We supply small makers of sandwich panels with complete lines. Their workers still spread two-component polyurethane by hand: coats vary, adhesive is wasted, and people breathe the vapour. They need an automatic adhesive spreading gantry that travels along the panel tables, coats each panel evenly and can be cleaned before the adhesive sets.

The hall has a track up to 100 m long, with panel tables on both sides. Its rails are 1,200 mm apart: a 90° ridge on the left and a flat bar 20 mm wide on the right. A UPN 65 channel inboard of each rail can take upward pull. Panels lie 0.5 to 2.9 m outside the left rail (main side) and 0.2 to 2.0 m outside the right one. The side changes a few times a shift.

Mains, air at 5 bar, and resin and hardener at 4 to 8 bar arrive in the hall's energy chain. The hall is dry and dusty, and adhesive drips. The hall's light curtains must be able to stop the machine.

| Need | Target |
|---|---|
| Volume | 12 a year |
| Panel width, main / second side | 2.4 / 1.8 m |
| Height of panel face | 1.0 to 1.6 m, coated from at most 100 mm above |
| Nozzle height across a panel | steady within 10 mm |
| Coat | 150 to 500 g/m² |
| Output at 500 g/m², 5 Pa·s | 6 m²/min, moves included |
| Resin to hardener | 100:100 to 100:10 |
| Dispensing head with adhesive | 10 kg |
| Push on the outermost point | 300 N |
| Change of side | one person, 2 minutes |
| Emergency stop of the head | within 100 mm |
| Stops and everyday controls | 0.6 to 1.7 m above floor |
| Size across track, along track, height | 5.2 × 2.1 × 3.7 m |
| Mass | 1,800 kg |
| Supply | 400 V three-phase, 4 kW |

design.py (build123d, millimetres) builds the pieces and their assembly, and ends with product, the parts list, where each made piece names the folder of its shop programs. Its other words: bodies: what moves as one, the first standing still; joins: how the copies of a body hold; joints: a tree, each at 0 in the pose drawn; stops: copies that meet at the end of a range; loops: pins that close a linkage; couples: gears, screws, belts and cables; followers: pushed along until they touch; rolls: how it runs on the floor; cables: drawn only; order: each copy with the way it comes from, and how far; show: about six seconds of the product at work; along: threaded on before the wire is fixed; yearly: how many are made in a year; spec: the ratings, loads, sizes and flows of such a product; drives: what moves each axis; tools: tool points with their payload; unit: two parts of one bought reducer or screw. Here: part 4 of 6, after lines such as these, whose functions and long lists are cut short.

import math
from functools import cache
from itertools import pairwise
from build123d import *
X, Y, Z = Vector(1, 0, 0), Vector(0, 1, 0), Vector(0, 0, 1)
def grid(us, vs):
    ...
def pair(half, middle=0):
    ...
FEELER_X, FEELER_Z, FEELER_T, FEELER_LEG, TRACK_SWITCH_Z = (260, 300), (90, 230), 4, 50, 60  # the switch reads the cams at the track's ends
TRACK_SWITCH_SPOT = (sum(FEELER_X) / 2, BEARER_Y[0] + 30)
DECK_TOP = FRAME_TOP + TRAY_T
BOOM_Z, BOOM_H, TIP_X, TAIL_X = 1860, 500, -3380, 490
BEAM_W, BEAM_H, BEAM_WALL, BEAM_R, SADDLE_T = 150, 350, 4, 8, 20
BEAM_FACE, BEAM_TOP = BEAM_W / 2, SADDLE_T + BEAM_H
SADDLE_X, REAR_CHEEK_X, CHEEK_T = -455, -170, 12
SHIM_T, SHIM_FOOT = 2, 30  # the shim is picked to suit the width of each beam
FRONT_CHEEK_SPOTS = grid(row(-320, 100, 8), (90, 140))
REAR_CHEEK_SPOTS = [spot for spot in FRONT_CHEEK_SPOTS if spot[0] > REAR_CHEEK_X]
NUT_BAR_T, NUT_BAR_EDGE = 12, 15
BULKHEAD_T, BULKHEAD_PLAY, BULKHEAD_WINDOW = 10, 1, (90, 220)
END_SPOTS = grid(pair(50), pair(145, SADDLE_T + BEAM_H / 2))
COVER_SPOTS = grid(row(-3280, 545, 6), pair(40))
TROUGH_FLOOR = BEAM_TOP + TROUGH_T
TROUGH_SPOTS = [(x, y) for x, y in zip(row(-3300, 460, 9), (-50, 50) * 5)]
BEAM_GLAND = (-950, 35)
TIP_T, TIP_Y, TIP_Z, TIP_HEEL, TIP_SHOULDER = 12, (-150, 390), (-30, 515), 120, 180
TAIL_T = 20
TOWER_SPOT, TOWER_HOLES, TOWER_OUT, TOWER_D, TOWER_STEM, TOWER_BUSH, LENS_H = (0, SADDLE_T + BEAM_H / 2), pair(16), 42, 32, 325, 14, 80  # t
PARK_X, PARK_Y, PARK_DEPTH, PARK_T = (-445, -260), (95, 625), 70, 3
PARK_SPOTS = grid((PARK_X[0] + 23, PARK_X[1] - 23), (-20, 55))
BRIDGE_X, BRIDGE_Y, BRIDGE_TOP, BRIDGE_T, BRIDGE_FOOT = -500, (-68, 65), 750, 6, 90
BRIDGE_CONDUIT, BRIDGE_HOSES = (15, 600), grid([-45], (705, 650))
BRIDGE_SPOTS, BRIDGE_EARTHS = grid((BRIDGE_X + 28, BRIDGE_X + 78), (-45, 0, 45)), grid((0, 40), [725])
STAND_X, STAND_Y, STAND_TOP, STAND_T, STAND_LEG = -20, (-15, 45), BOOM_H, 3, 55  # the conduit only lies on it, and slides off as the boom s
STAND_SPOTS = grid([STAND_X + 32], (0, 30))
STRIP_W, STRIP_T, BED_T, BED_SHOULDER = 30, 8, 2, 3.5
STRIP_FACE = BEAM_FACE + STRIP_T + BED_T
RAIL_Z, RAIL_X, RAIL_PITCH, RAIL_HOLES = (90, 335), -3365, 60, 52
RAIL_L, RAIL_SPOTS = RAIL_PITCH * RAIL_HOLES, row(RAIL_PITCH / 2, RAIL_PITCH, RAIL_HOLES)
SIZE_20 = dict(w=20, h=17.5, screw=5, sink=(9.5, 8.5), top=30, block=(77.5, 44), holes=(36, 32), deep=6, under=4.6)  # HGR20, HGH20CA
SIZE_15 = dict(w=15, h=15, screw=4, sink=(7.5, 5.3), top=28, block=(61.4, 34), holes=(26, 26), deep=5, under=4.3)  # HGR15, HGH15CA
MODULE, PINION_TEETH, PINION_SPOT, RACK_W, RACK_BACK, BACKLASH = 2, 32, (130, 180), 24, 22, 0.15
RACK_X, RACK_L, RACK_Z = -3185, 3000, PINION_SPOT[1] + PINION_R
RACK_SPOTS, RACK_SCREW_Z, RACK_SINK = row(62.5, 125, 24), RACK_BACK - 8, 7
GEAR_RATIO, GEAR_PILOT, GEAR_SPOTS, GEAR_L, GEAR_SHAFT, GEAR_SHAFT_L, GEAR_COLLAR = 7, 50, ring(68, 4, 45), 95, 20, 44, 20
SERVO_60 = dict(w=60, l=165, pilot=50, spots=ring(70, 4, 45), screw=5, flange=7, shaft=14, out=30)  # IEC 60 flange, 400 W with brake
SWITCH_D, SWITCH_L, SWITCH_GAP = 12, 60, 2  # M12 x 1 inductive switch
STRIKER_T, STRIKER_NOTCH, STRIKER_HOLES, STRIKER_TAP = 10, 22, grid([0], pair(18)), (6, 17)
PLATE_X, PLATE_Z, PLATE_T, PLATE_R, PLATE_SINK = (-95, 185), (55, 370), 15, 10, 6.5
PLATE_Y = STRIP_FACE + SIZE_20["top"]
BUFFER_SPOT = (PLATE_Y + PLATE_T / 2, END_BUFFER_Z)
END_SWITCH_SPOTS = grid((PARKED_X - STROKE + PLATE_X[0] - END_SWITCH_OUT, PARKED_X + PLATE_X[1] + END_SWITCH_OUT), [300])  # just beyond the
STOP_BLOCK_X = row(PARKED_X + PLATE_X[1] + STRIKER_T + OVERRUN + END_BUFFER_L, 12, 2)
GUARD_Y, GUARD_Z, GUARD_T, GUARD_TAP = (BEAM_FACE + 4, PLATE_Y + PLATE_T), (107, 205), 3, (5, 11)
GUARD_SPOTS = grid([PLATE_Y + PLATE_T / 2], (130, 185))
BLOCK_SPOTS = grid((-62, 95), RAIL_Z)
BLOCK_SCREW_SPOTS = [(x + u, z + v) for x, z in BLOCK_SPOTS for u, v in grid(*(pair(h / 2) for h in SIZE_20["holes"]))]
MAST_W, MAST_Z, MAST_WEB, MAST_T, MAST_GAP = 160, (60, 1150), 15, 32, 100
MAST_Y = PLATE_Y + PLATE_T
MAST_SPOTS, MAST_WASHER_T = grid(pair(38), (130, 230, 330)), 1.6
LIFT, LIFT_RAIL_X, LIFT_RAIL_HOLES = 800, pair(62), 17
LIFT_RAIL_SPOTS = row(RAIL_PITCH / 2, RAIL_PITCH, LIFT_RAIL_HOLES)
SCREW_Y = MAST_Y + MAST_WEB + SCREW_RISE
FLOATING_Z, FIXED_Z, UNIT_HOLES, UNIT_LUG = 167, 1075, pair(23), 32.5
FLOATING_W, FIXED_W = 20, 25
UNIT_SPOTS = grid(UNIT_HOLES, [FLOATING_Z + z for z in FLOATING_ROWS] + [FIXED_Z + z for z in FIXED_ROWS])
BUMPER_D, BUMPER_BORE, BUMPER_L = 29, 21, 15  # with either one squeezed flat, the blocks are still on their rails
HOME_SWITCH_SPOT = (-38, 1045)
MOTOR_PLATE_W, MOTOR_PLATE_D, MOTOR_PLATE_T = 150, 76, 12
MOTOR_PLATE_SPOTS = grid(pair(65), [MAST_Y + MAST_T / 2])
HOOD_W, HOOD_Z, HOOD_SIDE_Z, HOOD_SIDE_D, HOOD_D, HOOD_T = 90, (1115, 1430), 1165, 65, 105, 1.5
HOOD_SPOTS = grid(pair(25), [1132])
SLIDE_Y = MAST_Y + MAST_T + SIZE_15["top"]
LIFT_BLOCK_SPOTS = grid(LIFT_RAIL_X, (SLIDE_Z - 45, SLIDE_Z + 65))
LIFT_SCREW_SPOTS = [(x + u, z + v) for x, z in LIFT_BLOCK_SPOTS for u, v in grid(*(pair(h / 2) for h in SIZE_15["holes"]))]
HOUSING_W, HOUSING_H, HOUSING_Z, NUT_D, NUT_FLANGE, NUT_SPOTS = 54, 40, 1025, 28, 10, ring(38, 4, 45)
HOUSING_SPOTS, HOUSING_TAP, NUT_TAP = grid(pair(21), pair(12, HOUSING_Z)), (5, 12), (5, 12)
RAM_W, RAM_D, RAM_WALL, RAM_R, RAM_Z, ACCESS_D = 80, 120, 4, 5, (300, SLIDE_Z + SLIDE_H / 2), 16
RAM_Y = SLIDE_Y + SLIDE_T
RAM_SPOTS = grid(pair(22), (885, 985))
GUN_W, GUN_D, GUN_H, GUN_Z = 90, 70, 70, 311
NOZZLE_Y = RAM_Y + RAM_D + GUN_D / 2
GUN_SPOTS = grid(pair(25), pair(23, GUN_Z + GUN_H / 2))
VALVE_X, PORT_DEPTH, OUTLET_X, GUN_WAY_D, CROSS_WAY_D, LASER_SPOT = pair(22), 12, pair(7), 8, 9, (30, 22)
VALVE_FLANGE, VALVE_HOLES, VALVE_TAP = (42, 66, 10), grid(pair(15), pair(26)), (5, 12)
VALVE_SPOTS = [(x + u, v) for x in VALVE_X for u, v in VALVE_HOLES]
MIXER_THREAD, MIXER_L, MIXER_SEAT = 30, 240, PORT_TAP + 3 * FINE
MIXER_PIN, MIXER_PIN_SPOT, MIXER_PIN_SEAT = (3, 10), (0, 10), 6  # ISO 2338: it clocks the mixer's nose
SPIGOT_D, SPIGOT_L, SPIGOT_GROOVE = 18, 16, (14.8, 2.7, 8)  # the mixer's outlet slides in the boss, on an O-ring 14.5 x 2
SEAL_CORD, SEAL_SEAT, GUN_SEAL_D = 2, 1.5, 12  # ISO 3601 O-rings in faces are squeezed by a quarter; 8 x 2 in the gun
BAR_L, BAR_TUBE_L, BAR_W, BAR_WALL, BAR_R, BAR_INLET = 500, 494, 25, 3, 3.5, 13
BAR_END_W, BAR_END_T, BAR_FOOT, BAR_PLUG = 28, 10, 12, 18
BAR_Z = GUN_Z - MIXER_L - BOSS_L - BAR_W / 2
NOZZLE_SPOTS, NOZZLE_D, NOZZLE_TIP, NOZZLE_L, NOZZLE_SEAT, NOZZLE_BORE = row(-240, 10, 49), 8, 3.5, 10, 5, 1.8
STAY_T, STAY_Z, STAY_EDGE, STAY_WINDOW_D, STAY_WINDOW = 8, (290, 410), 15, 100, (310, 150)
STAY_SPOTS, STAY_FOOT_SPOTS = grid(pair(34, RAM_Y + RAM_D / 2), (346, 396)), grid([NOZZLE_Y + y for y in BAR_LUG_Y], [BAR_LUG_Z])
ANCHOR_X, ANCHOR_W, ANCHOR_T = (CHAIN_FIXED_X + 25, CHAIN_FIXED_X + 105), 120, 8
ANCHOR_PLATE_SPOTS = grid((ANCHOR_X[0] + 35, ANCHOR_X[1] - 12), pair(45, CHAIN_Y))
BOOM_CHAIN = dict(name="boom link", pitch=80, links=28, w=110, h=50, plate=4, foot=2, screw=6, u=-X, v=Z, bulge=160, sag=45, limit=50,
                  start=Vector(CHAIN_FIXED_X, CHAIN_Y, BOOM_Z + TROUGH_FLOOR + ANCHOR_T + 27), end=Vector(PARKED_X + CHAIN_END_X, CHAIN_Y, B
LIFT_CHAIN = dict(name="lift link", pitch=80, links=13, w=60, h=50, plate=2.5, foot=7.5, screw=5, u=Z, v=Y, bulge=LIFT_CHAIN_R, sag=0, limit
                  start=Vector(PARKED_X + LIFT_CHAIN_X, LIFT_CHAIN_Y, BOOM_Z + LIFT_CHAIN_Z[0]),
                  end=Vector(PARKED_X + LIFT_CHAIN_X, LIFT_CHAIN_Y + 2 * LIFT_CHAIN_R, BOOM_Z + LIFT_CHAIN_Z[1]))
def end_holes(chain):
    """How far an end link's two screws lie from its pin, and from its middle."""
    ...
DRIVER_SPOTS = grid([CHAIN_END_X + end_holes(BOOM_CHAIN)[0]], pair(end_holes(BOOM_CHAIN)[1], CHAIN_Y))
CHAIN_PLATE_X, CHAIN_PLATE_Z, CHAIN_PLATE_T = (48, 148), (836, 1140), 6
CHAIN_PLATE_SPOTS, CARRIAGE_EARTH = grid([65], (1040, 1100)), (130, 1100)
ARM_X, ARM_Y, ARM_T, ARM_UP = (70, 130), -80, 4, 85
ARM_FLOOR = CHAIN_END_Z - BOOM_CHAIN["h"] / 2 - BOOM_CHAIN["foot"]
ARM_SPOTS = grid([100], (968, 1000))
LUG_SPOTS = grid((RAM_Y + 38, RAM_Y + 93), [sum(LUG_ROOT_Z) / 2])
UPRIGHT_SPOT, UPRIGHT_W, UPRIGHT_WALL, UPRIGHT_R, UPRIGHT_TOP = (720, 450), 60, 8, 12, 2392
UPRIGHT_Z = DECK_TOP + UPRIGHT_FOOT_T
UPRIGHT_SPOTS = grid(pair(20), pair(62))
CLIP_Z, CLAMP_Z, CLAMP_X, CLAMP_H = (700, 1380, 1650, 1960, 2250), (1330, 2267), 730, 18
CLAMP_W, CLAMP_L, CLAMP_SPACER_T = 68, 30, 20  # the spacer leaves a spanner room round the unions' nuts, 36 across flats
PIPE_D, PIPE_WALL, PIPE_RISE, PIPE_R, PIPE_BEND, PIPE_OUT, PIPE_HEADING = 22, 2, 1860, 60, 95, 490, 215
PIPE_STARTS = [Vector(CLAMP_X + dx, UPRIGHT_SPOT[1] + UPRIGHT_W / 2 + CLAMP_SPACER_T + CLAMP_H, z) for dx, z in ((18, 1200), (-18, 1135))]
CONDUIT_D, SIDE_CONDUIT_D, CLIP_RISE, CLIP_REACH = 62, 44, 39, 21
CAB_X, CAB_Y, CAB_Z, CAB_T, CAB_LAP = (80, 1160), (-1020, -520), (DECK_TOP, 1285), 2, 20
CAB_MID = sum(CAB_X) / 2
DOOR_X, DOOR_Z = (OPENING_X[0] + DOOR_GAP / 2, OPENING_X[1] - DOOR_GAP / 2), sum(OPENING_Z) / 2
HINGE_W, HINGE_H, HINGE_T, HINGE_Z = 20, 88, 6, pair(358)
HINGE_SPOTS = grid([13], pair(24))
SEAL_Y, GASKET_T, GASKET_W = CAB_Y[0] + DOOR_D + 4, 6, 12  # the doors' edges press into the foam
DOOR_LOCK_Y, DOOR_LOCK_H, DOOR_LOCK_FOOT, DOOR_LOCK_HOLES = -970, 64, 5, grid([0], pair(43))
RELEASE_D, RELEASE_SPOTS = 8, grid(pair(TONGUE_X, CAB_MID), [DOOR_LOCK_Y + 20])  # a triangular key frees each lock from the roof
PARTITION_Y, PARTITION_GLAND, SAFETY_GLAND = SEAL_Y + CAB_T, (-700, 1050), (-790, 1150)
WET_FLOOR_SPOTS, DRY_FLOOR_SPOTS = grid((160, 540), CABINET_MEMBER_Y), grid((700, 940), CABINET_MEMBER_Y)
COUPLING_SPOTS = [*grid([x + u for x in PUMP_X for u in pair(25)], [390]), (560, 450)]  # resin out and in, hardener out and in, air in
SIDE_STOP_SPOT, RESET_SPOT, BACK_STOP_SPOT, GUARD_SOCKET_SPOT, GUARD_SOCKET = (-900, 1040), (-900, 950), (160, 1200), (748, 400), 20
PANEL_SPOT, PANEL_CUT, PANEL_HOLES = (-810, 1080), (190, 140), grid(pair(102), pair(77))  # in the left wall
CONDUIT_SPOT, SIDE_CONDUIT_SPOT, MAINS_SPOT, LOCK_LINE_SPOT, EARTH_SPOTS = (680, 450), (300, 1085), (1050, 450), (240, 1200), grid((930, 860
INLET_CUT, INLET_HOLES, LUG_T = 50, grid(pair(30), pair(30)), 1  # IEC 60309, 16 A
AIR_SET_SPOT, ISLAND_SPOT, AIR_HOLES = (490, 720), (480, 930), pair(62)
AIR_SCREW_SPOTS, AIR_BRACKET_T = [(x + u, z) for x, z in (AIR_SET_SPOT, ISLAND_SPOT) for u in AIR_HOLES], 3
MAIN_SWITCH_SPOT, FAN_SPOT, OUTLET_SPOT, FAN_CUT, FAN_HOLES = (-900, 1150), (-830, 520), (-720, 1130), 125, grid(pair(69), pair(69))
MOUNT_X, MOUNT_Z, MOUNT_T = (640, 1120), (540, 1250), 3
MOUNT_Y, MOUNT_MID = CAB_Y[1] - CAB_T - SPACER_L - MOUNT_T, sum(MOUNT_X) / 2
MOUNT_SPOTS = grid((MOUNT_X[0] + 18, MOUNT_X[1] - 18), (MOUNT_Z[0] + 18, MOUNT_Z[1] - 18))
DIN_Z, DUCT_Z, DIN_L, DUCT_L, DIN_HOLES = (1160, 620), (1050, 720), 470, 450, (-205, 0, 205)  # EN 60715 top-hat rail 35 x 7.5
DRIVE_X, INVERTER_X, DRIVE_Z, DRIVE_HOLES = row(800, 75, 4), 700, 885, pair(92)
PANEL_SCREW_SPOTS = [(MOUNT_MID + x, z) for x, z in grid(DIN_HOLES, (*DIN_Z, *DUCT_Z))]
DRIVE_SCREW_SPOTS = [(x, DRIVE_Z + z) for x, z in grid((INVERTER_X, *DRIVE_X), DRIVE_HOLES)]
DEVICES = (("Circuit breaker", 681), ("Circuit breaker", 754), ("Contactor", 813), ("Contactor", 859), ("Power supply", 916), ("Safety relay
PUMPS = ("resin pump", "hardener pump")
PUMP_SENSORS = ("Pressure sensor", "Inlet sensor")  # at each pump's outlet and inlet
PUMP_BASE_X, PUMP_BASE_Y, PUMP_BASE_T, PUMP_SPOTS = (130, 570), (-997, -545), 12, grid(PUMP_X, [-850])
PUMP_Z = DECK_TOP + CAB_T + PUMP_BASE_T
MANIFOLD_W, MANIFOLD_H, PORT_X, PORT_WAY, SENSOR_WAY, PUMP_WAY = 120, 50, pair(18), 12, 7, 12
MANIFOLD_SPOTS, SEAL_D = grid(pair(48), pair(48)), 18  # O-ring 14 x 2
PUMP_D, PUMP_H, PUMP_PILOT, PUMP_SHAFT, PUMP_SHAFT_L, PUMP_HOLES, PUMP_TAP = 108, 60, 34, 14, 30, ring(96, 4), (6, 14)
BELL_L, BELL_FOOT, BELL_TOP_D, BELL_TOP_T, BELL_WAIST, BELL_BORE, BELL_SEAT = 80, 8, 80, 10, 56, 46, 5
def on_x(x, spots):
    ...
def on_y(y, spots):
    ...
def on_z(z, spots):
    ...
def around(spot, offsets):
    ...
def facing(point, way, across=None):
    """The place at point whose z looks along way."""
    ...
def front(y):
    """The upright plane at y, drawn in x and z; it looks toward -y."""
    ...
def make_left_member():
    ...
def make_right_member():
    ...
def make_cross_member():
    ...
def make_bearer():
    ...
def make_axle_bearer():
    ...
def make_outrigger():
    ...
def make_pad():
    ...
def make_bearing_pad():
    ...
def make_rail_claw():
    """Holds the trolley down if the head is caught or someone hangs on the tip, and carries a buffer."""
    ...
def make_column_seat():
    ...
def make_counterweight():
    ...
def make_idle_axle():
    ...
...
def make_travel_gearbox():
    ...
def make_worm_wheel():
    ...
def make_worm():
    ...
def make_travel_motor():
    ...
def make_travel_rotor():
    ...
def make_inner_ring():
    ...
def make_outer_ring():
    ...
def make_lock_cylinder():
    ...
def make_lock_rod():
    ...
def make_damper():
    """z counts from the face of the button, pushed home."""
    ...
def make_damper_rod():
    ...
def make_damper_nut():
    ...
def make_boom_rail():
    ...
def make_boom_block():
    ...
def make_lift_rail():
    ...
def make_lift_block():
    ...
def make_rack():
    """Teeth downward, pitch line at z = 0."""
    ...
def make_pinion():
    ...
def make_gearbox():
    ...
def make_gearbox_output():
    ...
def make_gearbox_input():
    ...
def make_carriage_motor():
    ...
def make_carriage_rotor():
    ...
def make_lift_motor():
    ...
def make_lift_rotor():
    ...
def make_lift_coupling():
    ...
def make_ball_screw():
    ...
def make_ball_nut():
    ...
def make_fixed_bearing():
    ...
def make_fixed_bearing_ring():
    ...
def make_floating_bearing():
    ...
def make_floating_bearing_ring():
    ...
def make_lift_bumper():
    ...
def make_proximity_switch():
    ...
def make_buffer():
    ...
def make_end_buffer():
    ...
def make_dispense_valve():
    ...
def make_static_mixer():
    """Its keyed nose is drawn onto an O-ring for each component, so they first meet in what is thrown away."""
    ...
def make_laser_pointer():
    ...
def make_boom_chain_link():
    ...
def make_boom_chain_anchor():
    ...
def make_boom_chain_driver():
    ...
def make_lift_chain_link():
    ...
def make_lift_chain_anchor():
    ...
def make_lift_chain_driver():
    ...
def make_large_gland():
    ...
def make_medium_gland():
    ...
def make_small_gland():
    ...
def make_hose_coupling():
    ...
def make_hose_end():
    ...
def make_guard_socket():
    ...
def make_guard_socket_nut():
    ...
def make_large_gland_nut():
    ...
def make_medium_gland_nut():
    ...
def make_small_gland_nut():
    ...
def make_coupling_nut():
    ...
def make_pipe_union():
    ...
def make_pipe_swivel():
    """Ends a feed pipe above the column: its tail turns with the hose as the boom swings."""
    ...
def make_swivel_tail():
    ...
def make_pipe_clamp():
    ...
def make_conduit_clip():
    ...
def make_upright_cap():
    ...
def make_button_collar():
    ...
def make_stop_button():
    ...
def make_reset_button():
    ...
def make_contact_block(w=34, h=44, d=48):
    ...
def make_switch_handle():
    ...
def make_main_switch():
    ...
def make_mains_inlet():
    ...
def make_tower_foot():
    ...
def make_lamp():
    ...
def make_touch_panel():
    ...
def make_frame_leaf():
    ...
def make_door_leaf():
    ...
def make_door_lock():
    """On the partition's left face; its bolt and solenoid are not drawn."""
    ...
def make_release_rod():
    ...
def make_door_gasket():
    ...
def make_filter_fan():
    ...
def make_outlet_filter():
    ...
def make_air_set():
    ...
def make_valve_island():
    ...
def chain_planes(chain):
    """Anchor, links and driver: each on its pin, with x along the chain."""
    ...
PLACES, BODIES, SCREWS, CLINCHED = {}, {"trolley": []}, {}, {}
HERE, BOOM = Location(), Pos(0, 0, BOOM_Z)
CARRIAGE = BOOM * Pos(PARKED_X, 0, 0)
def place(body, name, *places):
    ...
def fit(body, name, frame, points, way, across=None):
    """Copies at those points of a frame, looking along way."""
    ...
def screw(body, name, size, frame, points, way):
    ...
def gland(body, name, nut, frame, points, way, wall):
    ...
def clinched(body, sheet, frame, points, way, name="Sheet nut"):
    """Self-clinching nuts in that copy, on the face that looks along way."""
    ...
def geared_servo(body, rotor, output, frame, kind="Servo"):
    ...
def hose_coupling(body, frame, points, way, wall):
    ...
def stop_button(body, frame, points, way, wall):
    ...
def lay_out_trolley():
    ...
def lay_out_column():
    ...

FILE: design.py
def lay_out_boom():
    body = "boom"
    for name in ("Saddle", "Beam", "Upper cover", "Lower cover", "Chain trough", "Park tray", "Hose bridge", "Conduit stand", "Stop block", "Stop rib", "Anchor plate"):
        place(body, name, BOOM)
    inner, rear = BEAM_FACE - BEAM_WALL, BEAM_FACE + SHIM_T
    for name, y in (("Front cheek", -BEAM_FACE), ("Shim", rear), ("Rear cheek", rear + CHEEK_T), ("Front nut bar", NUT_BAR_T - inner), ("Rear nut bar", inner)):
        place(body, name, BOOM * front(y).location)
    for way, face, spots in ((-Y, BEAM_FACE, FRONT_CHEEK_SPOTS), (Y, rear, REAR_CHEEK_SPOTS)):
        screw(body, "Cheek screw", "ISO7380 M10x30", BOOM, on_y(way.Y * (face + CHEEK_T), spots), way)
    fit(body, "Bulkhead", BOOM, [X * TIP_X, X * (TAIL_X - BULKHEAD_T)], X)
    fit(body, "Tip plate", BOOM, [X * (TIP_X - TIP_T)], X)
    fit(body, "Tail plate", BOOM, [X * TAIL_X], X)
    screw(body, "Tip screw", "ISO4762 M8x20", BOOM, on_x(TIP_X - TIP_T, END_SPOTS), -X)
    screw(body, "Tail screw", "ISO7380 M8x30", BOOM, on_x(TAIL_X + TAIL_T, END_SPOTS), X)
    fit(body, "Rail strip", BOOM, on_y(STRIP_FACE - BED_T, grid([RAIL_X], RAIL_Z)), -Y)
    fit(body, "Rail bed", BOOM, on_y(STRIP_FACE, grid([RAIL_X], RAIL_Z)), Y)
    fit(body, "Boom rail", BOOM, on_y(STRIP_FACE, grid([RAIL_X], RAIL_Z)), Y)
    for rail in PLACES["Boom rail"]:
        screw(body, "Rail screw", "ISO4762 M5x16", rail, on_z(SIZE_20["h"] - SIZE_20["sink"][1], grid(RAIL_SPOTS, [0])), Z)
    fit(body, "Rack strip", BOOM, [Vector(RACK_X, STRIP_FACE - BED_T, RACK_Z + RACK_SCREW_Z)], -Y)
    fit(body, "Rack bed", BOOM, [Vector(RACK_X, STRIP_FACE, RACK_Z + RACK_SCREW_Z)], Y)
    place(body, "Rack", BOOM * Pos(RACK_X, STRIP_FACE, RACK_Z))
    screw(body, "Rack screw", "ISO4762 M6x25", PLACES["Rack"][0], on_y(RACK_W - RACK_SINK, grid(RACK_SPOTS, [RACK_SCREW_Z])), Y)
    fit(body, "Proximity switch", BOOM, on_y(PLATE_Y - SWITCH_GAP, END_SWITCH_SPOTS), Y)
    fit(body, "Thin nut", BOOM, on_y(BEAM_FACE, END_SWITCH_SPOTS), Y)
    fit(body, "End buffer", BOOM, on_x(STOP_BLOCK_X[0], [BUFFER_SPOT]), -X)
    fit(body, "End buffer", BOOM, on_x(TIP_X, [BUFFER_SPOT]), X)
    fit(body, "Spacer", BOOM, on_z(SADDLE_T, COVER_SPOTS), -Z)
    screw(body, "Cover screw", "ISO7380 M4x25", BOOM, on_z(0, COVER_SPOTS), -Z)
    screw(body, "Trough screw", "ISO7380 M4x8", BOOM, on_z(TROUGH_FLOOR, TROUGH_SPOTS), Z)
    screw(body, "Anchor plate screw", "ISO7380 M4x16", BOOM, on_z(TROUGH_FLOOR + ANCHOR_T, ANCHOR_PLATE_SPOTS), Z)
    screw(body, "Bridge screw", "ISO4762 M4x12", BOOM, on_z(TROUGH_FLOOR + BRIDGE_T, BRIDGE_SPOTS) + on_z(TROUGH_FLOOR + STAND_T, STAND_SPOTS), Z)
    fit(body, "Small gland", BOOM, on_z(TROUGH_FLOOR, [BEAM_GLAND]), Z)
    screw(body, "Park tray screw", "ISO4017 M8x16", BOOM, on_z(-PARK_T, PARK_SPOTS), -Z)
    gland(body, "Large gland", "Large gland nut", BOOM, on_x(BRIDGE_X + BRIDGE_T, [BRIDGE_CONDUIT]), X, BRIDGE_T)
    hose_coupling(body, BOOM, on_x(BRIDGE_X + BRIDGE_T, BRIDGE_HOSES), X, BRIDGE_T)

    fit(body, "Tower foot", BOOM, on_x(TIP_X - TIP_T, [TOWER_SPOT]), -X, -Y)
    screw(body, "Tower screw", "ISO7380 M4x10", PLACES["Tower foot"][0], on_z(4, grid(TOWER_HOLES, [0])), Z)
    for k, name in enumerate(("Green lamp", "Clear lamp", "Red lamp")):
        place(body, name, BOOM * Pos(TIP_X - TIP_T - TOWER_OUT, TOWER_SPOT[0], TOWER_SPOT[1] + TOWER_STEM + k * LENS_H))


def lay_out_carriage():
    body = "carriage"
    for name in ("Carriage plate", "Mast", "Hood", "Chain arm"):
        place(body, name, CARRIAGE)
    fit(body, "Boom block", CARRIAGE, on_y(STRIP_FACE, BLOCK_SPOTS), Y)
    screw(body, "Block screw", "ISO4762 M5x14", CARRIAGE, on_y(MAST_Y - PLATE_SINK, BLOCK_SCREW_SPOTS), Y)
    fit(body, "Pinion guard", CARRIAGE, [X * PLATE_X[1]], X)
    screw(body, "Guard screw", "ISO7380 M5x12", CARRIAGE, on_x(PLATE_X[1] + GUARD_T, GUARD_SPOTS), X)
    for x, way in zip(PLATE_X, (-X, X)):
        fit(body, "Striker pad", CARRIAGE, on_x(x, [BUFFER_SPOT]), way)
        screw(body, "Striker screw", "ISO10642 M6x25", PLACES["Striker pad"][-1], on_z(STRIKER_T, STRIKER_HOLES), Z)
    drive = CARRIAGE * facing(*on_y(MAST_Y, [PINION_SPOT]), Y)
    geared_servo(body, "carriage rotor", "pinion", drive, "Carriage")
    screw(body, "Gearbox screw", "ISO10642 M6x25", drive, on_z(-PLATE_T, GEAR_SPOTS), -Z)
    place("pinion", "Pinion", drive * Pos(Z=-GEAR_SHAFT_L))
    fit("pinion", "Pinion key", drive, [Vector(GEAR_SHAFT / 2 - 3.5, 0, -(GEAR_SHAFT_L + GEAR_COLLAR) / 2)], X, Z)
    fit("pinion", "Pinion washer", drive, [-Z * GEAR_SHAFT_L], -Z)
    screw("pinion", "Pinion screw", "ISO7380 M6x12", drive, [-Z * (GEAR_SHAFT_L + 2)], -Z)
    web, ribs, top = MAST_Y + MAST_WEB, MAST_Y + MAST_T, MAST_Z[1] + MOTOR_PLATE_T
    fit(body, "Mast washer", CARRIAGE, on_y(web, MAST_SPOTS), Y)
    screw(body, "Mast screw", "ISO4762 M8x30", CARRIAGE, on_y(web + MAST_WASHER_T, MAST_SPOTS), Y)
    fit(body, "Lift rail", CARRIAGE, on_y(ribs, grid(LIFT_RAIL_X, [MAST_Z[0]])), Y, Z)
    for rail in PLACES["Lift rail"]:
        screw(body, "Lift rail screw", "ISO4762 M4x20", rail, on_z(SIZE_15["h"] - SIZE_15["sink"][1], grid(LIFT_RAIL_SPOTS, [0])), Z)
    spindle = CARRIAGE * Pos(Y=SCREW_Y)
    place(body, "Floating bearing", spindle * Pos(Z=FLOATING_Z))
    place(body, "Fixed bearing", spindle * Pos(Z=FIXED_Z))
    place(body, "Lift bumper", *[spindle * Pos(Z=z) for z in (FLOATING_Z + FLOATING_W, FIXED_Z - BUMPER_L)])
    screw(body, "Bearing unit screw", "ISO4762 M6x45", CARRIAGE, on_y(web + UNIT_LUG, UNIT_SPOTS), Y)
    fit(body, "Proximity switch", CARRIAGE, on_y(SLIDE_Y - SWITCH_GAP, [HOME_SWITCH_SPOT]), Y)
    fit(body, "Thin nut", CARRIAGE, on_y(web, [HOME_SWITCH_SPOT]), Y, Z)
    place(body, "Motor plate", CARRIAGE * Pos(Z=MAST_Z[1]))
    screw(body, "Motor plate screw", "ISO4762 M8x30", CARRIAGE, on_z(top, MOTOR_PLATE_SPOTS), Z)
    motor = spindle * facing(Z * top, Z, Y)
    place(body, "Lift motor", motor)
    screw(body, "Lift motor screw", "ISO4762 M5x16", motor, on_z(SERVO_60["flange"], SERVO_60["spots"]), Z)
    screw(body, "Hood screw", "ISO7380 M5x12", CARRIAGE, on_y(MAST_Y - HOOD_T, HOOD_SPOTS), -Y)
    place(body, "Chain plate", CARRIAGE * front(MAST_Y).location)
    screw(body, "Chain plate screw", "ISO7380 M6x16", CARRIAGE, on_y(MAST_Y - CHAIN_PLATE_T, CHAIN_PLATE_SPOTS), -Y)
    fit(body, "Hex nut", CARRIAGE, on_z(ARM_FLOOR - ARM_T, DRIVER_SPOTS), -Z)
    screw(body, "Arm screw", "ISO7380 M6x10", CARRIAGE, on_y(MAST_Y - CHAIN_PLATE_T - ARM_T, ARM_SPOTS), -Y)

    body = "lift screw"
    place(body, "Ball screw", spindle)
    place(body, "Floating bearing ring", spindle * Pos(Z=FLOATING_Z))
    place(body, "Fixed bearing ring", spindle * Pos(Z=FIXED_Z - 2))
    place(body, "Thin nut", spindle * Pos(Z=FIXED_Z + FIXED_W + 2))
    place(body, "Lift coupling", spindle * Pos(Z=FIXED_Z + 38))
    place(body, "Lift rotor", motor)

    body = "lift"
    for name in ("Slide plate", "Ram", "Chain lug"):
        place(body, name, CARRIAGE)
    fit(body, "Lift block", CARRIAGE, on_y(ribs, LIFT_BLOCK_SPOTS), Y, Z)
    screw(body, "Slide screw", "ISO4762 M4x16", CARRIAGE, on_y(RAM_Y, LIFT_SCREW_SPOTS), Y)
    place(body, "Nut housing", spindle * Pos(Z=HOUSING_Z))
    place(body, "Ball nut", spindle * Pos(Z=HOUSING_Z + HOUSING_H / 2))
    screw(body, "Ball nut screw", "ISO4762 M5x20", PLACES["Ball nut"][0], on_z(NUT_FLANGE, NUT_SPOTS), Z)
    screw(body, "Housing screw", "ISO4762 M5x16", CARRIAGE, on_y(RAM_Y - PLATE_SINK, HOUSING_SPOTS), Y)
    screw(body, "Ram screw", "ISO4762 M8x16", CARRIAGE, on_y(RAM_Y + RAM_WALL, RAM_SPOTS), Y)
    screw(body, "Lug screw", "ISO7380 M6x20", CARRIAGE, on_x(RAM_W / 2 + CHAIN_PLATE_T, LUG_SPOTS), X)
    fit(body, "Hex nut", CARRIAGE, on_x(RAM_W / 2 - RAM_WALL, LUG_SPOTS), -X)
    gun, bar = (CARRIAGE * Pos(0, NOZZLE_Y, z) for z in (GUN_Z, BAR_Z))
    place(body, "Gun block", gun)
    screw(body, "Gun screw", "ISO4762 M6x16", CARRIAGE, on_y(RAM_Y + RAM_D - RAM_WALL, GUN_SPOTS), -Y)
    fit(body, "Spreader stay", CARRIAGE, [X * RAM_W / 2, -X * (RAM_W / 2 + STAY_T)], X)
    for way, name in ((X, "Gun plug"), (-X, "Purge valve")):
        fit(body, name, gun, [way * GUN_W / 2 + Z * GUN_H / 2], way)
        fit(body, "Spreader foot", bar, [Y * way.X * BAR_TUBE_L / 2], Y * way.X, -way)
        fit(body, "Bar plug", bar, [Y * way.X * (BAR_TUBE_L / 2 + BAR_END_T)], Y * way.X)
        screw(body, "Stay screw", "ISO4762 M6x20", CARRIAGE, on_x(way.X * (RAM_W / 2 + STAY_T), STAY_SPOTS), way)
        fit(body, "Stay nut", CARRIAGE, on_x(way.X * (RAM_W / 2 - RAM_WALL), STAY_SPOTS), -way)
        screw(body, "Bar screw", "ISO4762 M8x20", CARRIAGE, on_x(way.X * (RAM_W / 2 + STAY_T), STAY_FOOT_SPOTS), way)
    fit(body, "Spreader lug", CARRIAGE, on_x(0, STAY_FOOT_SPOTS), Z)
    fit(body, "Gun seal", gun, on_z(GUN_H - SEAL_SEAT / 2, grid(VALVE_X, [0])), Z)
    fit(body, "Gun seal", gun, on_z(MIXER_SEAT + SEAL_SEAT / 2, grid(OUTLET_X, [0])), -Z)
    fit(body, "Mixer pin", gun, on_z(MIXER_SEAT + MIXER_PIN_SEAT, [MIXER_PIN_SPOT]), -Z)
    fit(body, "Mixer seal", gun, [-Z * (MIXER_L + SPIGOT_GROOVE[2])], -Z)
    screw(body, "Valve screw", "ISO4762 M5x20", gun, on_z(GUN_H + VALVE_FLANGE[2], VALVE_SPOTS), Z)
    fit(body, "Dispense valve", gun, on_z(GUN_H, grid(VALVE_X, [0])), Z, Y)
    fit(body, "Static mixer", gun, [Vector()], -Z, Y)
    fit(body, "Laser pointer", gun, on_z(0, [LASER_SPOT]), -Z)
    place(body, "Spreader tube", bar)
    place(body, "Spreader boss", bar * Pos(Z=BAR_W / 2))
    place(body, "Nozzle", *[bar * Pos(0, y, -BAR_W / 2) for y in NOZZLE_SPOTS])


def lay_out_chain(chain, name, fixed, moving, size, ways):
    anchor, *links, driver = (plane.location for plane in chain_planes(chain))
    place(fixed, f"{name} anchor", anchor)
    place(moving, f"{name} driver", driver)
    for k, link in enumerate(links, 1):
        place(f"{chain['name']} {k}", f"{name} link", link)
    along, across = end_holes(chain)
    for body, end, toward, way, length, kind in zip((fixed, moving), (anchor, driver), (-1, 1), ways, size, ("anchor", "driver")):
        heads = on_z(way.Z * (chain["h"] / 2 + chain["foot"]), grid([toward * along], pair(across)))
        screw(body, f"{name} {kind} screw", f"ISO4762 M{chain['screw']}x{length}", end, heads, way)


def pipe_end():
    """Where a feed pipe ends, looking out of it."""
    path = pipe_path()
    return facing(path @ 1, path % 1, Y)


def lay_out_upright():
    body, (x, y) = "trolley", UPRIGHT_SPOT
    place(body, "Upright foot", Pos(x, y, DECK_TOP))
    place(body, "Upright", Pos(x, y, UPRIGHT_Z))
    place(body, "Upright cap", Pos(x, y, UPRIGHT_TOP))
    screw(body, "Upright screw", "ISO4017 M8x25", HERE, on_z(UPRIGHT_Z, around(UPRIGHT_SPOT, UPRIGHT_SPOTS)), Z)
    for z in CLIP_Z:
        fit(body, "Conduit clip", HERE, [Vector(x - UPRIGHT_W / 2, y, z)], -X, Z)
        screw(body, "Clip screw", "ISO7380 M6x12", PLACES["Conduit clip"][-1], [Vector(CLIP_REACH, 0, 4)], Z)
    seats = on_y(y + UPRIGHT_W / 2 + CLAMP_SPACER_T, grid([CLAMP_X], CLAMP_Z))
    fit(body, "Clamp spacer", HERE, [seat - Y * CLAMP_SPACER_T for seat in seats], Y)
    fit(body, "Pipe clamp", HERE, seats, Y)
    fit(body, "Pipe clamp", HERE, [seat + Y * 2 * CLAMP_H for seat in seats], -Y)
    screw(body, "Clamp screw", "ISO4017 M8x65", HERE, [seat + Y * 2 * CLAMP_H for seat in seats], Y)
    for start in PIPE_STARTS:
        pipe = Pos(start) * Rot(Z=PIPE_HEADING)
        place(body, "Feed pipe", pipe)
        place(body, "Pipe union", Pos(start) * facing(Vector(), -Z, Y))
        place(body, "Pipe swivel", pipe * pipe_end())
        place(body, "Swivel tail", pipe * pipe_end())


def lay_out_cabinet():
    body, inside = "trolley", CAB_Y[1] - CAB_T
    place(body, "Cabinet shell", HERE)
    place(body, "Cabinet back", front(CAB_Y[1]).location)
    place(body, "Cabinet floor", Pos(Z=CAB_Z[0]))
    place(body, "Cabinet roof", Pos(Z=CAB_Z[1]))
    fit(body, "Partition", HERE, [X * (CAB_MID - CAB_T / 2)], X)
    place(body, "Seal frame", front(PARTITION_Y).location)
    place(body, "Door gasket", front(SEAL_Y).location)
    screw(body, "Floor screw", "ISO4017 M8x12", HERE, on_z(DECK_TOP + CAB_T, DRY_FLOOR_SPOTS), Z)
    for side, door in enumerate(("left door", "right door")):
        place(door, "Door", door_frame(side))
        place(door, "Door tongue", door_frame(side))
        for z in HINGE_Z:
            hinge = door_frame(side) * Pos(Z=z)
            for carrier, sheet, leaf, way in ((body, "Cabinet shell-1", "Frame leaf", -1), (door, f"Door-{side + 1}", "Door leaf", 1)):
                spots = [(way * u, v) for u, v in HINGE_SPOTS]
                place(carrier, leaf, hinge)
                screw(carrier, "Hinge screw", "ISO10642 M4x10", hinge, on_y(-HINGE_T, spots), -Y)
                clinched(carrier, sheet, hinge, on_y(CAB_T, spots), Y)
        place(body, "Door lock", Pos(CAB_MID, DOOR_LOCK_Y, DOOR_Z) * Rot(Y=180 * side))
    screw(body, "Door lock screw", "ISO4762 M6x20", PLACES["Door lock"][0], on_x(-CAB_T / 2 - DOOR_LOCK_FOOT, DOOR_LOCK_HOLES), -X)
    fit(body, "Door lock nut", PLACES["Door lock"][0], on_x(CAB_T / 2 + DOOR_LOCK_FOOT, DOOR_LOCK_HOLES), X)
    fit(body, "Release rod", HERE, on_z(CAB_Z[1], RELEASE_SPOTS), Z)
    hose_coupling(body, HERE, on_y(CAB_Y[1], COUPLING_SPOTS), Y, CAB_T)
    for name, nut, spots in (("Guard socket", "Guard socket nut", [GUARD_SOCKET_SPOT]), ("Large gland", "Large gland nut", [CONDUIT_SPOT]),
                             ("Medium gland", "Medium gland nut", [SIDE_CONDUIT_SPOT]), ("Small gland", "Small gland nut", [LOCK_LINE_SPOT])):
        gland(body, name, nut, HERE, on_y(CAB_Y[1], spots), Y, CAB_T)
    gland(body, "Medium gland", "Medium gland nut", HERE, on_x(CAB_MID - CAB_T / 2, [PARTITION_GLAND]), -X, CAB_T)
    gland(body, "Switch handle", "Main switch", HERE, on_x(CAB_X[1], [MAIN_SWITCH_SPOT]), X, CAB_T)
    gland(body, "Small gland", "Small gland nut", HERE, on_x(CAB_MID - CAB_T / 2, [SAFETY_GLAND]), -X, CAB_T)
    stop_button(body, HERE, on_x(CAB_X[1], [SIDE_STOP_SPOT]), X, CAB_T)
    stop_button(body, HERE, on_y(CAB_Y[1], [BACK_STOP_SPOT]), Y, CAB_T)
    fit(body, "Touch panel", HERE, on_x(CAB_X[0], [PANEL_SPOT]), -X)
    screw(body, "Panel screw", "ISO7380 M4x10", PLACES["Touch panel"][0], on_z(6, PANEL_HOLES), Z)
    clinched(body, "Cabinet shell-1", PLACES["Touch panel"][0], on_z(-CAB_T, PANEL_HOLES), -Z)
    gland(body, "Reset button", "Reset contact", HERE, on_x(CAB_X[1], [RESET_SPOT]), X, CAB_T)
    for name, spot in (("Filter fan", FAN_SPOT), ("Outlet filter", OUTLET_SPOT)):
        fit(body, name, HERE, on_x(CAB_X[1], [spot]), X)
        screw(body, "Grille screw", "ISO7380 M4x16", PLACES[name][0], on_z(10, FAN_HOLES), Z)
        clinched(body, "Cabinet shell-1", PLACES[name][0], on_z(-CAB_T, FAN_HOLES), -Z)
    fit(body, "Mains inlet", HERE, on_y(CAB_Y[1], [MAINS_SPOT]), Y)
    screw(body, "Inlet screw", "ISO7380 M6x16", PLACES["Mains inlet"][0], on_z(6, INLET_HOLES), Z)
    for name, spot in (("Air set", AIR_SET_SPOT), ("Valve island", ISLAND_SPOT)):
        fit(body, name, HERE, on_y(inside, [spot]), -Y)
    screw(body, "Air screw", "ISO7380 M6x12", HERE, on_y(CAB_Y[1], AIR_SCREW_SPOTS), Y)
    fit(body, "Hex nut", HERE, on_y(inside, around(MAINS_SPOT, INLET_HOLES)) + on_y(inside - AIR_BRACKET_T, AIR_SCREW_SPOTS), -Y)

    panel = front(MOUNT_Y).location
    fit(body, "Spacer", HERE, on_y(inside, MOUNT_SPOTS), -Y)
    place(body, "Mounting plate", panel * Pos(Z=-MOUNT_T))
    screw(body, "Mounting screw", "ISO7380 M6x30", HERE, on_y(CAB_Y[1], MOUNT_SPOTS), Y)
    clinched(body, "Mounting plate-1", panel, on_z(0, MOUNT_SPOTS), Z, "Mounting nut")
    clinched(body, "Mounting plate-1", panel, on_z(-MOUNT_T, PANEL_SCREW_SPOTS + DRIVE_SCREW_SPOTS), -Z, "Panel nut")
    for name, heights, web in (("Din rail", DIN_Z, 1), ("Cable duct", DUCT_Z, 2)):
        place(body, name, *[panel * Pos(MOUNT_MID, z) for z in heights])
        screw(body, "Din rail screw", "ISO7380 M5x8", panel, on_z(web, [(MOUNT_MID + x, z) for x, z in grid(DIN_HOLES, heights)]), Z)
    for name, x in DEVICES:
        place(body, name, panel * Pos(x, DIN_Z[0]))
    place(body, "Terminal row", *[panel * Pos(x, DIN_Z[1]) for x in pair(110, MOUNT_MID)])
    place(body, "Inverter", panel * Pos(INVERTER_X, DRIVE_Z))
    place(body, "Servo drive", *[panel * Pos(x, DRIVE_Z) for x in DRIVE_X])
    screw(body, "Drive screw", "ISO7380 M5x8", panel, on_z(3, DRIVE_SCREW_SPOTS), Z)

    place(body, "Pump base", Pos(Z=PUMP_Z - PUMP_BASE_T))
    screw(body, "Pump base screw", "ISO4017 M8x25", HERE, on_z(PUMP_Z, WET_FLOOR_SPOTS), Z)
    for pump, spot in zip(PUMPS, PUMP_SPOTS):
        base = Pos(*spot, PUMP_Z)
        top = base * Pos(Z=MANIFOLD_H)
        bell = top * Pos(Z=PUMP_H)
        place(body, "Manifold", base)
        screw(body, "Manifold screw", "ISO4762 M8x60", top, on_z(0, MANIFOLD_SPOTS), Z)
        fit(body, "Hose fitting", base, on_y(MANIFOLD_W / 2, grid(PORT_X, [MANIFOLD_H / 2])), Y)
        for sensor, x in zip(PUMP_SENSORS, PORT_X):
            fit(body, sensor, base, [Vector(x, -MANIFOLD_W / 2, MANIFOLD_H / 2)], -Y)
        fit(body, "Pump seal", top, on_z(-SEAL_SEAT / 2, grid(PORT_X, [0])), Z)
        place(body, "Gear pump", top)
        place(pump, "Pump shaft", top)
        screw(body, "Pump screw", "ISO4762 M6x80", bell, on_z(BELL_FOOT, PUMP_HOLES), Z)
        place(pump, "Pump coupling", top * Pos(Z=PUMP_H + 10))
        place(body, "Bell housing", bell)
        geared_servo(body, f"{pump} rotor", pump, bell * facing(Z * BELL_L, Z, Y))
        screw(body, "Pump gearbox screw", "ISO4762 M6x20", bell, on_z(BELL_L - BELL_TOP_T, GEAR_SPOTS), -Z)


def lay_out_track_switch():
    place("trolley", "Switch bracket", HERE)
    for name, z, way in (("Proximity switch", TRACK_SWITCH_Z, -Z), ("Thin nut", FEELER_Z[0] + FEELER_T, Z), ("Thin nut", FEELER_Z[0], -Z)):
        fit("trolley", name, HERE, on_z(z, [TRACK_SWITCH_SPOT]), way)

def lay_out_earthing():
    """A stud for each earth wire, on bare metal."""
    for body, frame, heads, way, wall, tails in (("trolley", HERE, on_y(CAB_Y[1], EARTH_SPOTS), Y, CAB_T, (X, Z, Z)),
                                                 ("boom", BOOM, on_x(BRIDGE_X + BRIDGE_T, BRIDGE_EARTHS), X, BRIDGE_T, (-Z, -Z)),
                                                 ("carriage", CARRIAGE, on_y(MAST_Y, [CARRIAGE_EARTH]), Y, CHAIN_PLATE_T, (-Z,))):
        screw(body, "Earth stud", "ISO4762 M6x16", frame, heads, way)
        for head, tail in zip(heads, tails):
            for k, name in enumerate(("Earth lock washer", "Earth lug", "Earth nut")):
                fit(body, name, frame, [head - way * (wall + k * LUG_T)], -way, tail)


def lay_out():
    lay_out_trolley()
    lay_out_column()
    lay_out_boom()
    lay_out_carriage()
    lay_out_chain(BOOM_CHAIN, "Boom chain", "boom", "carriage", (60, 65), (Z, -Z))
    lay_out_chain(LIFT_CHAIN, "Lift chain", "carriage", "lift", (70, 70), (Z, Z))
    lay_out_upright()
    lay_out_cabinet()
    lay_out_track_switch()
    lay_out_earthing()


def placed(name, piece):
    return [at * piece for at in PLACES[name]]


lay_out()

if __name__ == "__main__":
    assembly = Compound(children=[
        PLACES["Left member"][0] * make_left_member(),  # Left member-1
        PLACES["Right member"][0] * make_right_member(),  # Right member-1
        *placed("Cross member", make_cross_member()),  # Cross member
        PLACES["Bearer"][0] * make_bearer(),  # Bearer-1
        *placed("Outrigger", make_outrigger()),  # Outrigger
        PLACES["Column seat"][0] * make_column_seat(),  # Column seat-1
        *placed("Axle bearer", make_axle_bearer()),  # Axle bearer
        *placed("Rail claw", make_rail_claw()),  # Rail claw
        *placed("Buffer", make_buffer()),  # Buffer
        *placed("Idle axle", make_idle_axle()),  # Idle axle
        *placed("Axle key", make_axle_key()),  # Axle key
        *placed("Guide wheel", make_guide_wheel()),  # Guide wheel
        *placed("End washer", make_end_washer()),  # End washer
        *placed("Wheel screw", make_screw(SCREWS["Wheel screw"])),  # Wheel screw
        *placed("Bearing pad", make_bearing_pad()),  # Bearing pad
        *placed("Pillow block", make_pillow_block()),  # Pillow block
        *placed("Bearing washer", make_bearing_washer()),  # Bearing washer
        *placed("Bearing screw", make_screw(SCREWS["Bearing screw"])),  # Bearing screw
        *placed("Pillow insert", make_pillow_insert()),  # Pillow insert
        *placed("Set screw", make_screw(SCREWS["Set screw"])),  # Set screw
        *placed("Wheel", make_wheel()),  # Wheel
        PLACES["Drive axle"][0] * make_drive_axle(),  # Drive axle-1
        *placed("Pad", make_pad()),  # Pad
        *placed("Counterweight", make_counterweight()),  # Counterweight
        *placed("Weight screw", make_screw(SCREWS["Weight screw"])),  # Weight screw
        *placed("Long weight screw", make_screw(SCREWS["Long weight screw"])),  # Long weight screw
        PLACES["Worm wheel"][0] * make_worm_wheel(),  # Worm wheel-1
        PLACES["Travel gearbox"][0] * make_travel_gearbox(),  # Travel gearbox-1
        PLACES["Travel motor"][0] * make_travel_motor(),  # Travel motor-1
        PLACES["Travel rotor"][0] * make_travel_rotor(),  # Travel rotor-1
        PLACES["Worm"][0] * make_worm(),  # Worm-1
        PLACES["Torque plate"][0] * make_torque_plate(),  # Torque plate-1
        *placed("Gearbox face screw", make_screw(SCREWS["Gearbox face screw"])),  # Gearbox face screw
        *placed("Torque screw", make_screw(SCREWS["Torque screw"])),  # Torque screw
        *placed("Leg", make_leg()),  # Leg
        *placed("End rim", make_end_rim()),  # End rim
        *placed("End wall", make_end_wall()),  # End wall
        *placed("Side rim", make_side_rim()),  # Side rim
        *placed("Side wall", make_side_wall()),  # Side wall
        PLACES["Deck"][0] * make_deck(),  # Deck-1
        *placed("Deck screw", make_screw(SCREWS["Deck screw"])),  # Deck screw
        *placed("Medium gland", make_medium_gland()),  # Medium gland
        *placed("Medium gland nut", make_medium_gland_nut()),  # Medium gland nut
        PLACES["Hatch"][0] * make_hatch(),  # Hatch-1
        *placed("Hatch screw", make_screw(SCREWS["Hatch screw"])),  # Hatch screw
        *placed("Panel nut", make_panel_nut()),  # Panel nut
        PLACES["Tow bracket"][0] * make_tow_bracket(),  # Tow bracket-1
        *placed("Tow screw", make_screw(SCREWS["Tow screw"])),  # Tow screw
        *placed("Supply gland", make_medium_gland()),  # Supply gland
        *placed("Supply gland nut", make_medium_gland_nut()),  # Supply gland nut
        PLACES["Column foot"][0] * make_column_foot(),  # Column foot-1
        PLACES["Lower tube"][0] * make_lower_tube(),  # Lower tube-1
        PLACES["Lower flange"][0] * make_lower_flange(),  # Lower flange-1
        *placed("Column screw", make_screw(SCREWS["Column screw"])),  # Column screw
        PLACES["Inner ring bed"][0] * make_inner_ring_bed(),  # Inner ring bed-1
        PLACES["Inner ring"][0] * make_inner_ring(),  # Inner ring-1
        *placed("Inner ring screw", make_screw(SCREWS["Inner ring screw"])),  # Inner ring screw
        *placed("Damper post", make_damper_post()),  # Damper post
        *placed("Damper", make_damper()),  # Damper
        *placed("Damper rod", make_damper_rod()),  # Damper rod
        *placed("Side switch", make_proximity_switch()),  # Side switch
        *placed("Damper nut", make_damper_nut()),  # Damper nut
        *placed("Side switch nut", make_thin_nut()),  # Side switch nut
        PLACES["Lock guide"][0] * make_lock_guide(),  # Lock guide-1
        PLACES["Circlip"][0] * make_circlip(),  # Circlip-1
        PLACES["Lock cylinder"][0] * make_lock_cylinder(),  # Lock cylinder-1
        PLACES["Lock rod"][0] * make_lock_rod(),  # Lock rod-1
        PLACES["Lock pin"][0] * make_lock_pin(),  # Lock pin-1
        PLACES["Outer ring"][0] * make_outer_ring(),  # Outer ring-1
        PLACES["Outer ring bed"][0] * make_outer_ring_bed(),  # Outer ring bed-1
        PLACES["Upper flange"][0] * make_upper_flange(),  # Upper flange-1
        *placed("Outer ring screw", make_screw(SCREWS["Outer ring screw"])),  # Outer ring screw
        *placed("Lock socket", make_lock_socket()),  # Lock socket
        *placed("Socket washer", make_socket_washer()),  # Socket washer
        *placed("Socket screw", make_screw(SCREWS["Socket screw"])),  # Socket screw
        PLACES["Lock track"][0] * make_lock_track(),  # Lock track-1
        *placed("Track spacer", make_track_spacer()),  # Track spacer
        *placed("Track screw", make_screw(SCREWS["Track screw"])),  # Track screw
        *placed("Access plug", make_access_plug()),  # Access plug
        PLACES["Upper tube"][0] * make_upper_tube(),  # Upper tube-1
        PLACES["Column head"][0] * make_column_head(),  # Column head-1
        *placed("Gusset", make_gusset()),  # Gusset
        *placed("Head washer", make_head_washer()),  # Head washer
        *placed("Head screw", make_screw(SCREWS["Head screw"])),  # Head screw
        PLACES["Saddle"][0] * make_saddle(),  # Saddle-1
        PLACES["Beam"][0] * make_beam(),  # Beam-1
        PLACES["Upper cover"][0] * make_upper_cover(),  # Upper cover-1
        PLACES["Lower cover"][0] * make_lower_cover(),  # Lower cover-1
        PLACES["Chain trough"][0] * make_chain_trough(),  # Chain trough-1
        PLACES["Park tray"][0] * make_park_tray(),  # Park tray-1
        PLACES["Hose bridge"][0] * make_hose_bridge(),  # Hose bridge-1
        PLACES["Conduit stand"][0] * make_conduit_stand(),  # Conduit stand-1
        PLACES["Stop block"][0] * make_stop_block(),  # Stop block-1
        PLACES["Stop rib"][0] * make_stop_rib(),  # Stop rib-1
        PLACES["Anchor plate"][0] * make_anchor_plate(),  # Anchor plate-1
        PLACES["Front cheek"][0] * make_front_cheek(),  # Front cheek-1
        PLACES["Shim"][0] * make_shim(),  # Shim-1
        PLACES["Rear cheek"][0] * make_rear_cheek(),  # Rear cheek-1
        PLACES["Front nut bar"][0] * make_front_nut_bar(),  # Front nut bar-1
        PLACES["Rear nut bar"][0] * make_rear_nut_bar(),  # Rear nut bar-1
        *placed("Cheek screw", make_screw(SCREWS["Cheek screw"])),  # Cheek screw
        *placed("Bulkhead", make_bulkhead()),  # Bulkhead
        PLACES["Tip plate"][0] * make_tip_plate(),  # Tip plate-1
        PLACES["Tail plate"][0] * make_tail_plate(),  # Tail plate-1
        *placed("Tip screw", make_screw(SCREWS["Tip screw"])),  # Tip screw
        *placed("Tail screw", make_screw(SCREWS["Tail screw"])),  # Tail screw
        *placed("Rail strip", make_rail_strip()),  # Rail strip
        *placed("Rail bed", make_rail_bed()),  # Rail bed
        *placed("Boom rail", make_boom_rail()),  # Boom rail
        *placed("Rail screw", make_screw(SCREWS["Rail screw"])),  # Rail screw
        PLACES["Rack strip"][0] * make_rack_strip(),  # Rack strip-1
        PLACES["Rack bed"][0] * make_rack_bed(),  # Rack bed-1
        PLACES["Rack"][0] * make_rack(),  # Rack-1
        *placed("Rack screw", make_screw(SCREWS["Rack screw"])),  # Rack screw
        *placed("Proximity switch", make_proximity_switch()),  # Proximity switch
        *placed("Thin nut", make_thin_nut()),  # Thin nut
        *placed("End buffer", make_end_buffer()),  # End buffer
        *placed("Spacer", make_spacer()),  # Spacer
        *placed("Cover screw", make_screw(SCREWS["Cover screw"])),  # Cover screw
        *placed("Trough screw", make_screw(SCREWS["Trough screw"])),  # Trough screw
        *placed("Anchor plate screw", make_screw(SCREWS["Anchor plate screw"])),  # Anchor plate screw
        *placed("Bridge screw", make_screw(SCREWS["Bridge screw"])),  # Bridge screw
        *placed("Small gland", make_small_gland()),  # Small gland
        *placed("Park tray screw", make_screw(SCREWS["Park tray screw"])),  # Park tray screw
        *placed("Large gland", make_large_gland()),  # Large gland
        *placed("Large gland nut", make_large_gland_nut()),  # Large gland nut
        *placed("Hose coupling", make_hose_coupling()),  # Hose coupling
        *placed("Coupling nut", make_coupling_nut()),  # Coupling nut
        *placed("Hose end", make_hose_end()),  # Hose end
        PLACES["Touch panel"][0] * make_touch_panel(),  # Touch panel-1
        *placed("Panel screw", make_screw(SCREWS["Panel screw"])),  # Panel screw
        *placed("Sheet nut", make_sheet_nut()),  # Sheet nut
        *placed("Button collar", make_button_collar()),  # Button collar
        *placed("Contact block", make_contact_block()),  # Contact block
        *placed("Stop button", make_stop_button()),  # Stop button
        PLACES["Tower foot"][0] * make_tower_foot(),  # Tower foot-1
        *placed("Tower screw", make_screw(SCREWS["Tower screw"])),  # Tower screw
        PLACES["Green lamp"][0] * make_lamp(),  # Green lamp-1
        PLACES["Clear lamp"][0] * make_lamp(),  # Clear lamp-1
        PLACES["Red lamp"][0] * make_lamp(),  # Red lamp-1
        PLACES["Carriage plate"][0] * make_carriage_plate(),  # Carriage plate-1
        PLACES["Mast"][0] * make_mast(),  # Mast-1
        PLACES["Hood"][0] * make_hood(),  # Hood-1
        PLACES["Chain arm"][0] * make_chain_arm(),  # Chain arm-1
        *placed("Boom block", make_boom_block()),  # Boom block
        *placed("Block screw", make_screw(SCREWS["Block screw"])),  # Block screw
        PLACES["Pinion guard"][0] * make_pinion_guard(),  # Pinion guard-1
        *placed("Guard screw", make_screw(SCREWS["Guard screw"])),  # Guard screw
        *placed("Striker pad", make_striker_pad()),  # Striker pad
        *placed("Striker screw", make_screw(SCREWS["Striker screw"])),  # Striker screw
        *placed("Gearbox", make_gearbox()),  # Gearbox
        *placed("Gearbox output", make_gearbox_output()),  # Gearbox output
        *placed("Gearbox input", make_gearbox_input()),  # Gearbox input
        PLACES["Carriage motor"][0] * make_carriage_motor(),  # Carriage motor-1
        PLACES["Carriage rotor"][0] * make_carriage_rotor(),  # Carriage rotor-1
        *placed("Servo screw", make_screw(SCREWS["Servo screw"])),  # Servo screw
        *placed("Gearbox screw", make_screw(SCREWS["Gearbox screw"])),  # Gearbox screw
        PLACES["Pinion"][0] * make_pinion(),  # Pinion-1
        PLACES["Pinion key"][0] * make_pinion_key(),  # Pinion key-1
        PLACES["Pinion washer"][0] * make_pinion_washer(),  # Pinion washer-1
        PLACES["Pinion screw"][0] * make_screw(SCREWS["Pinion screw"]),  # Pinion screw-1
        *placed("Mast washer", make_mast_washer()),  # Mast washer
        *placed("Mast screw", make_screw(SCREWS["Mast screw"])),  # Mast screw
        *placed("Lift rail", make_lift_rail()),  # Lift rail
        *placed("Lift rail screw", make_screw(SCREWS["Lift rail screw"])),  # Lift rail screw
        PLACES["Floating bearing"][0] * make_floating_bearing(),  # Floating bearing-1
        PLACES["Fixed bearing"][0] * make_fixed_bearing(),  # Fixed bearing-1
        *placed("Lift bumper", make_lift_bumper()),  # Lift bumper
        *placed("Bearing unit screw", make_screw(SCREWS["Bearing unit screw"])),  # Bearing unit screw
        PLACES["Motor plate"][0] * make_motor_plate(),  # Motor plate-1
        *placed("Motor plate screw", make_screw(SCREWS["Motor plate screw"])),  # Motor plate screw
        PLACES["Lift motor"][0] * make_lift_motor(),  # Lift motor-1
        *placed("Lift motor screw", make_screw(SCREWS["Lift motor screw"])),  # Lift motor screw
        *placed("Hood screw", make_screw(SCREWS["Hood screw"])),  # Hood screw
        PLACES["Chain plate"][0] * make_chain_plate(),  # Chain plate-1
        *placed("Chain plate screw", make_screw(SCREWS["Chain plate screw"])),  # Chain plate screw
        *placed("Hex nut", make_hex_nut()),  # Hex nut
        *placed("Arm screw", make_screw(SCREWS["Arm screw"])),  # Arm screw
        PLACES["Ball screw"][0] * make_ball_screw(),  # Ball screw-1
        PLACES["Floating bearing ring"][0] * make_floating_bearing_ring(),  # Floating bearing ring-1
        PLACES["Fixed bearing ring"][0] * make_fixed_bearing_ring(),  # Fixed bearing ring-1
        PLACES["Lift coupling"][0] * make_lift_coupling(),  # Lift coupling-1
        PLACES["Lift rotor"][0] * make_lift_rotor(),  # Lift rotor-1
        PLACES["Slide plate"][0] * make_slide_plate(),  # Slide plate-1
        PLACES["Ram"][0] * make_ram(),  # Ram-1
        PLACES["Chain lug"][0] * make_chain_lug(),  # Chain lug-1
        *placed("Lift block", make_lift_block()),  # Lift block
        *placed("Slide screw", make_screw(SCREWS["Slide screw"])),  # Slide screw
        PLACES["Nut housing"][0] * make_nut_housing(),  # Nut housing-1
        PLACES["Ball nut"][0] * make_ball_nut(),  # Ball nut-1
        *placed("Ball nut screw", make_screw(SCREWS["Ball nut screw"])),  # Ball nut screw
        *placed("Housing screw", make_screw(SCREWS["Housing screw"])),  # Housing screw
        *placed("Ram screw", make_screw(SCREWS["Ram screw"])),  # Ram screw
        *placed("Lug screw", make_screw(SCREWS["Lug screw"])),  # Lug screw
        PLACES["Gun block"][0] * make_gun_block(),  # Gun block-1
        *placed("Gun screw", make_screw(SCREWS["Gun screw"])),  # Gun screw
        *placed("Spreader stay", make_spreader_stay()),  # Spreader stay
        PLACES["Gun plug"][0] * make_gun_plug(),  # Gun plug-1
        *placed("Spreader foot", make_spreader_foot()),  # Spreader foot
        *placed("Bar plug", make_bar_plug()),  # Bar plug
        *placed("Stay screw", make_screw(SCREWS["Stay screw"])),  # Stay screw
        *placed("Stay nut", make_hex_nut()),  # Stay nut
        *placed("Bar screw", make_screw(SCREWS["Bar screw"])),  # Bar screw
        PLACES["Purge valve"][0] * make_purge_valve(),  # Purge valve-1
        *placed("Spreader lug", make_spreader_lug()),  # Spreader lug
        *placed("Gun seal", make_gun_seal()),  # Gun seal
        PLACES["Mixer pin"][0] * make_mixer_pin(),  # Mixer pin-1
        PLACES["Mixer seal"][0] * make_mixer_seal(),  # Mixer seal-1
        *placed("Valve screw", make_screw(SCREWS["Valve screw"])),  # Valve screw
        *placed("Dispense valve", make_dispense_valve()),  # Dispense valve
        PLACES["Static mixer"][0] * make_static_mixer(),  # Static mixer-1
        PLACES["Laser pointer"][0] * make_laser_pointer(),  # Laser pointer-1
        PLACES["Spreader tube"][0] * make_spreader_tube(),  # Spreader tube-1
        PLACES["Spreader boss"][0] * make_spreader_boss(),  # Spreader boss-1
        *placed("Nozzle", make_nozzle()),  # Nozzle
        PLACES["Boom chain anchor"][0] * make_boom_chain_anchor(),  # Boom chain anchor-1
        PLACES["Boom chain driver"][0] * make_boom_chain_driver(),  # Boom chain driver-1
        *placed("Boom chain link", make_boom_chain_link()),  # Boom chain link
        *placed("Boom chain anchor screw", make_screw(SCREWS["Boom chain anchor screw"])),  # Boom chain anchor screw
        *placed("Boom chain driver screw", make_screw(SCREWS["Boom chain driver screw"])),  # Boom chain driver screw
        PLACES["Lift chain anchor"][0] * make_lift_chain_anchor(),  # Lift chain anchor-1
        PLACES["Lift chain driver"][0] * make_lift_chain_driver(),  # Lift chain driver-1
        *placed("Lift chain link", make_lift_chain_link()),  # Lift chain link
        *placed("Lift chain anchor screw", make_screw(SCREWS["Lift chain anchor screw"])),  # Lift chain anchor screw
        *placed("Lift chain driver screw", make_screw(SCREWS["Lift chain driver screw"])),  # Lift chain driver screw
        PLACES["Upright foot"][0] * make_upright_foot(),  # Upright foot-1
        PLACES["Upright"][0] * make_upright(),  # Upright-1
        PLACES["Upright cap"][0] * make_upright_cap(),  # Upright cap-1
        *placed("Upright screw", make_screw(SCREWS["Upright screw"])),  # Upright screw
        *placed("Conduit clip", make_conduit_clip()),  # Conduit clip
        *placed("Clip screw", make_screw(SCREWS["Clip screw"])),  # Clip screw
        *placed("Clamp spacer", make_clamp_spacer()),  # Clamp spacer
        *placed("Pipe clamp", make_pipe_clamp()),  # Pipe clamp
        *placed("Clamp screw", make_screw(SCREWS["Clamp screw"])),  # Clamp screw
        *placed("Feed pipe", make_feed_pipe()),  # Feed pipe
        *placed("Pipe union", make_pipe_union()),  # Pipe union
        *placed("Pipe swivel", make_pipe_swivel()),  # Pipe swivel
        *placed("Swivel tail", make_swivel_tail()),  # Swivel tail
        PLACES["Cabinet shell"][0] * make_cabinet_shell(),  # Cabinet shell-1
        PLACES["Cabinet back"][0] * make_cabinet_back(),  # Cabinet back-1
        PLACES["Cabinet floor"][0] * make_cabinet_floor(),  # Cabinet floor-1
        PLACES["Cabinet roof"][0] * make_cabinet_roof(),  # Cabinet roof-1
        PLACES["Partition"][0] * make_partition(),  # Partition-1
        PLACES["Seal frame"][0] * make_seal_frame(),  # Seal frame-1
        PLACES["Door gasket"][0] * make_door_gasket(),  # Door gasket-1
        *placed("Floor screw", make_screw(SCREWS["Floor screw"])),  # Floor screw
        *placed("Door", make_door()),  # Door
        *placed("Door tongue", make_door_tongue()),  # Door tongue
        *placed("Frame leaf", make_frame_leaf()),  # Frame leaf
        *placed("Hinge screw", make_screw(SCREWS["Hinge screw"])),  # Hinge screw
        *placed("Door leaf", make_door_leaf()),  # Door leaf
        *placed("Door lock", make_door_lock()),  # Door lock
        *placed("Door lock screw", make_screw(SCREWS["Door lock screw"])),  # Door lock screw
        *placed("Door lock nut", make_hex_nut()),  # Door lock nut
        *placed("Release rod", make_release_rod()),  # Release rod
        PLACES["Guard socket"][0] * make_guard_socket(),  # Guard socket-1
        PLACES["Guard socket nut"][0] * make_guard_socket_nut(),  # Guard socket nut-1
        *placed("Small gland nut", make_small_gland_nut()),  # Small gland nut
        PLACES["Switch handle"][0] * make_switch_handle(),  # Switch handle-1
        PLACES["Main switch"][0] * make_main_switch(),  # Main switch-1
        PLACES["Reset button"][0] * make_reset_button(),  # Reset button-1
        PLACES["Reset contact"][0] * make_contact_block(),  # Reset contact-1
        PLACES["Filter fan"][0] * make_filter_fan(),  # Filter fan-1
        *placed("Grille screw", make_screw(SCREWS["Grille screw"])),  # Grille screw
        PLACES["Outlet filter"][0] * make_outlet_filter(),  # Outlet filter-1
        PLACES["Mains inlet"][0] * make_mains_inlet(),  # Mains inlet-1
        *placed("Inlet screw", make_screw(SCREWS["Inlet screw"])),  # Inlet screw
        PLACES["Air set"][0] * make_air_set(),  # Air set-1
        PLACES["Valve island"][0] * make_valve_island(),  # Valve island-1
        *placed("Air screw", make_screw(SCREWS["Air screw"])),  # Air screw
        PLACES["Mounting plate"][0] * make_mounting_plate(),  # Mounting plate-1
        *placed("Mounting screw", make_screw(SCREWS["Mounting screw"])),  # Mounting screw
        *placed("Mounting nut", make_mounting_nut()),  # Mounting nut
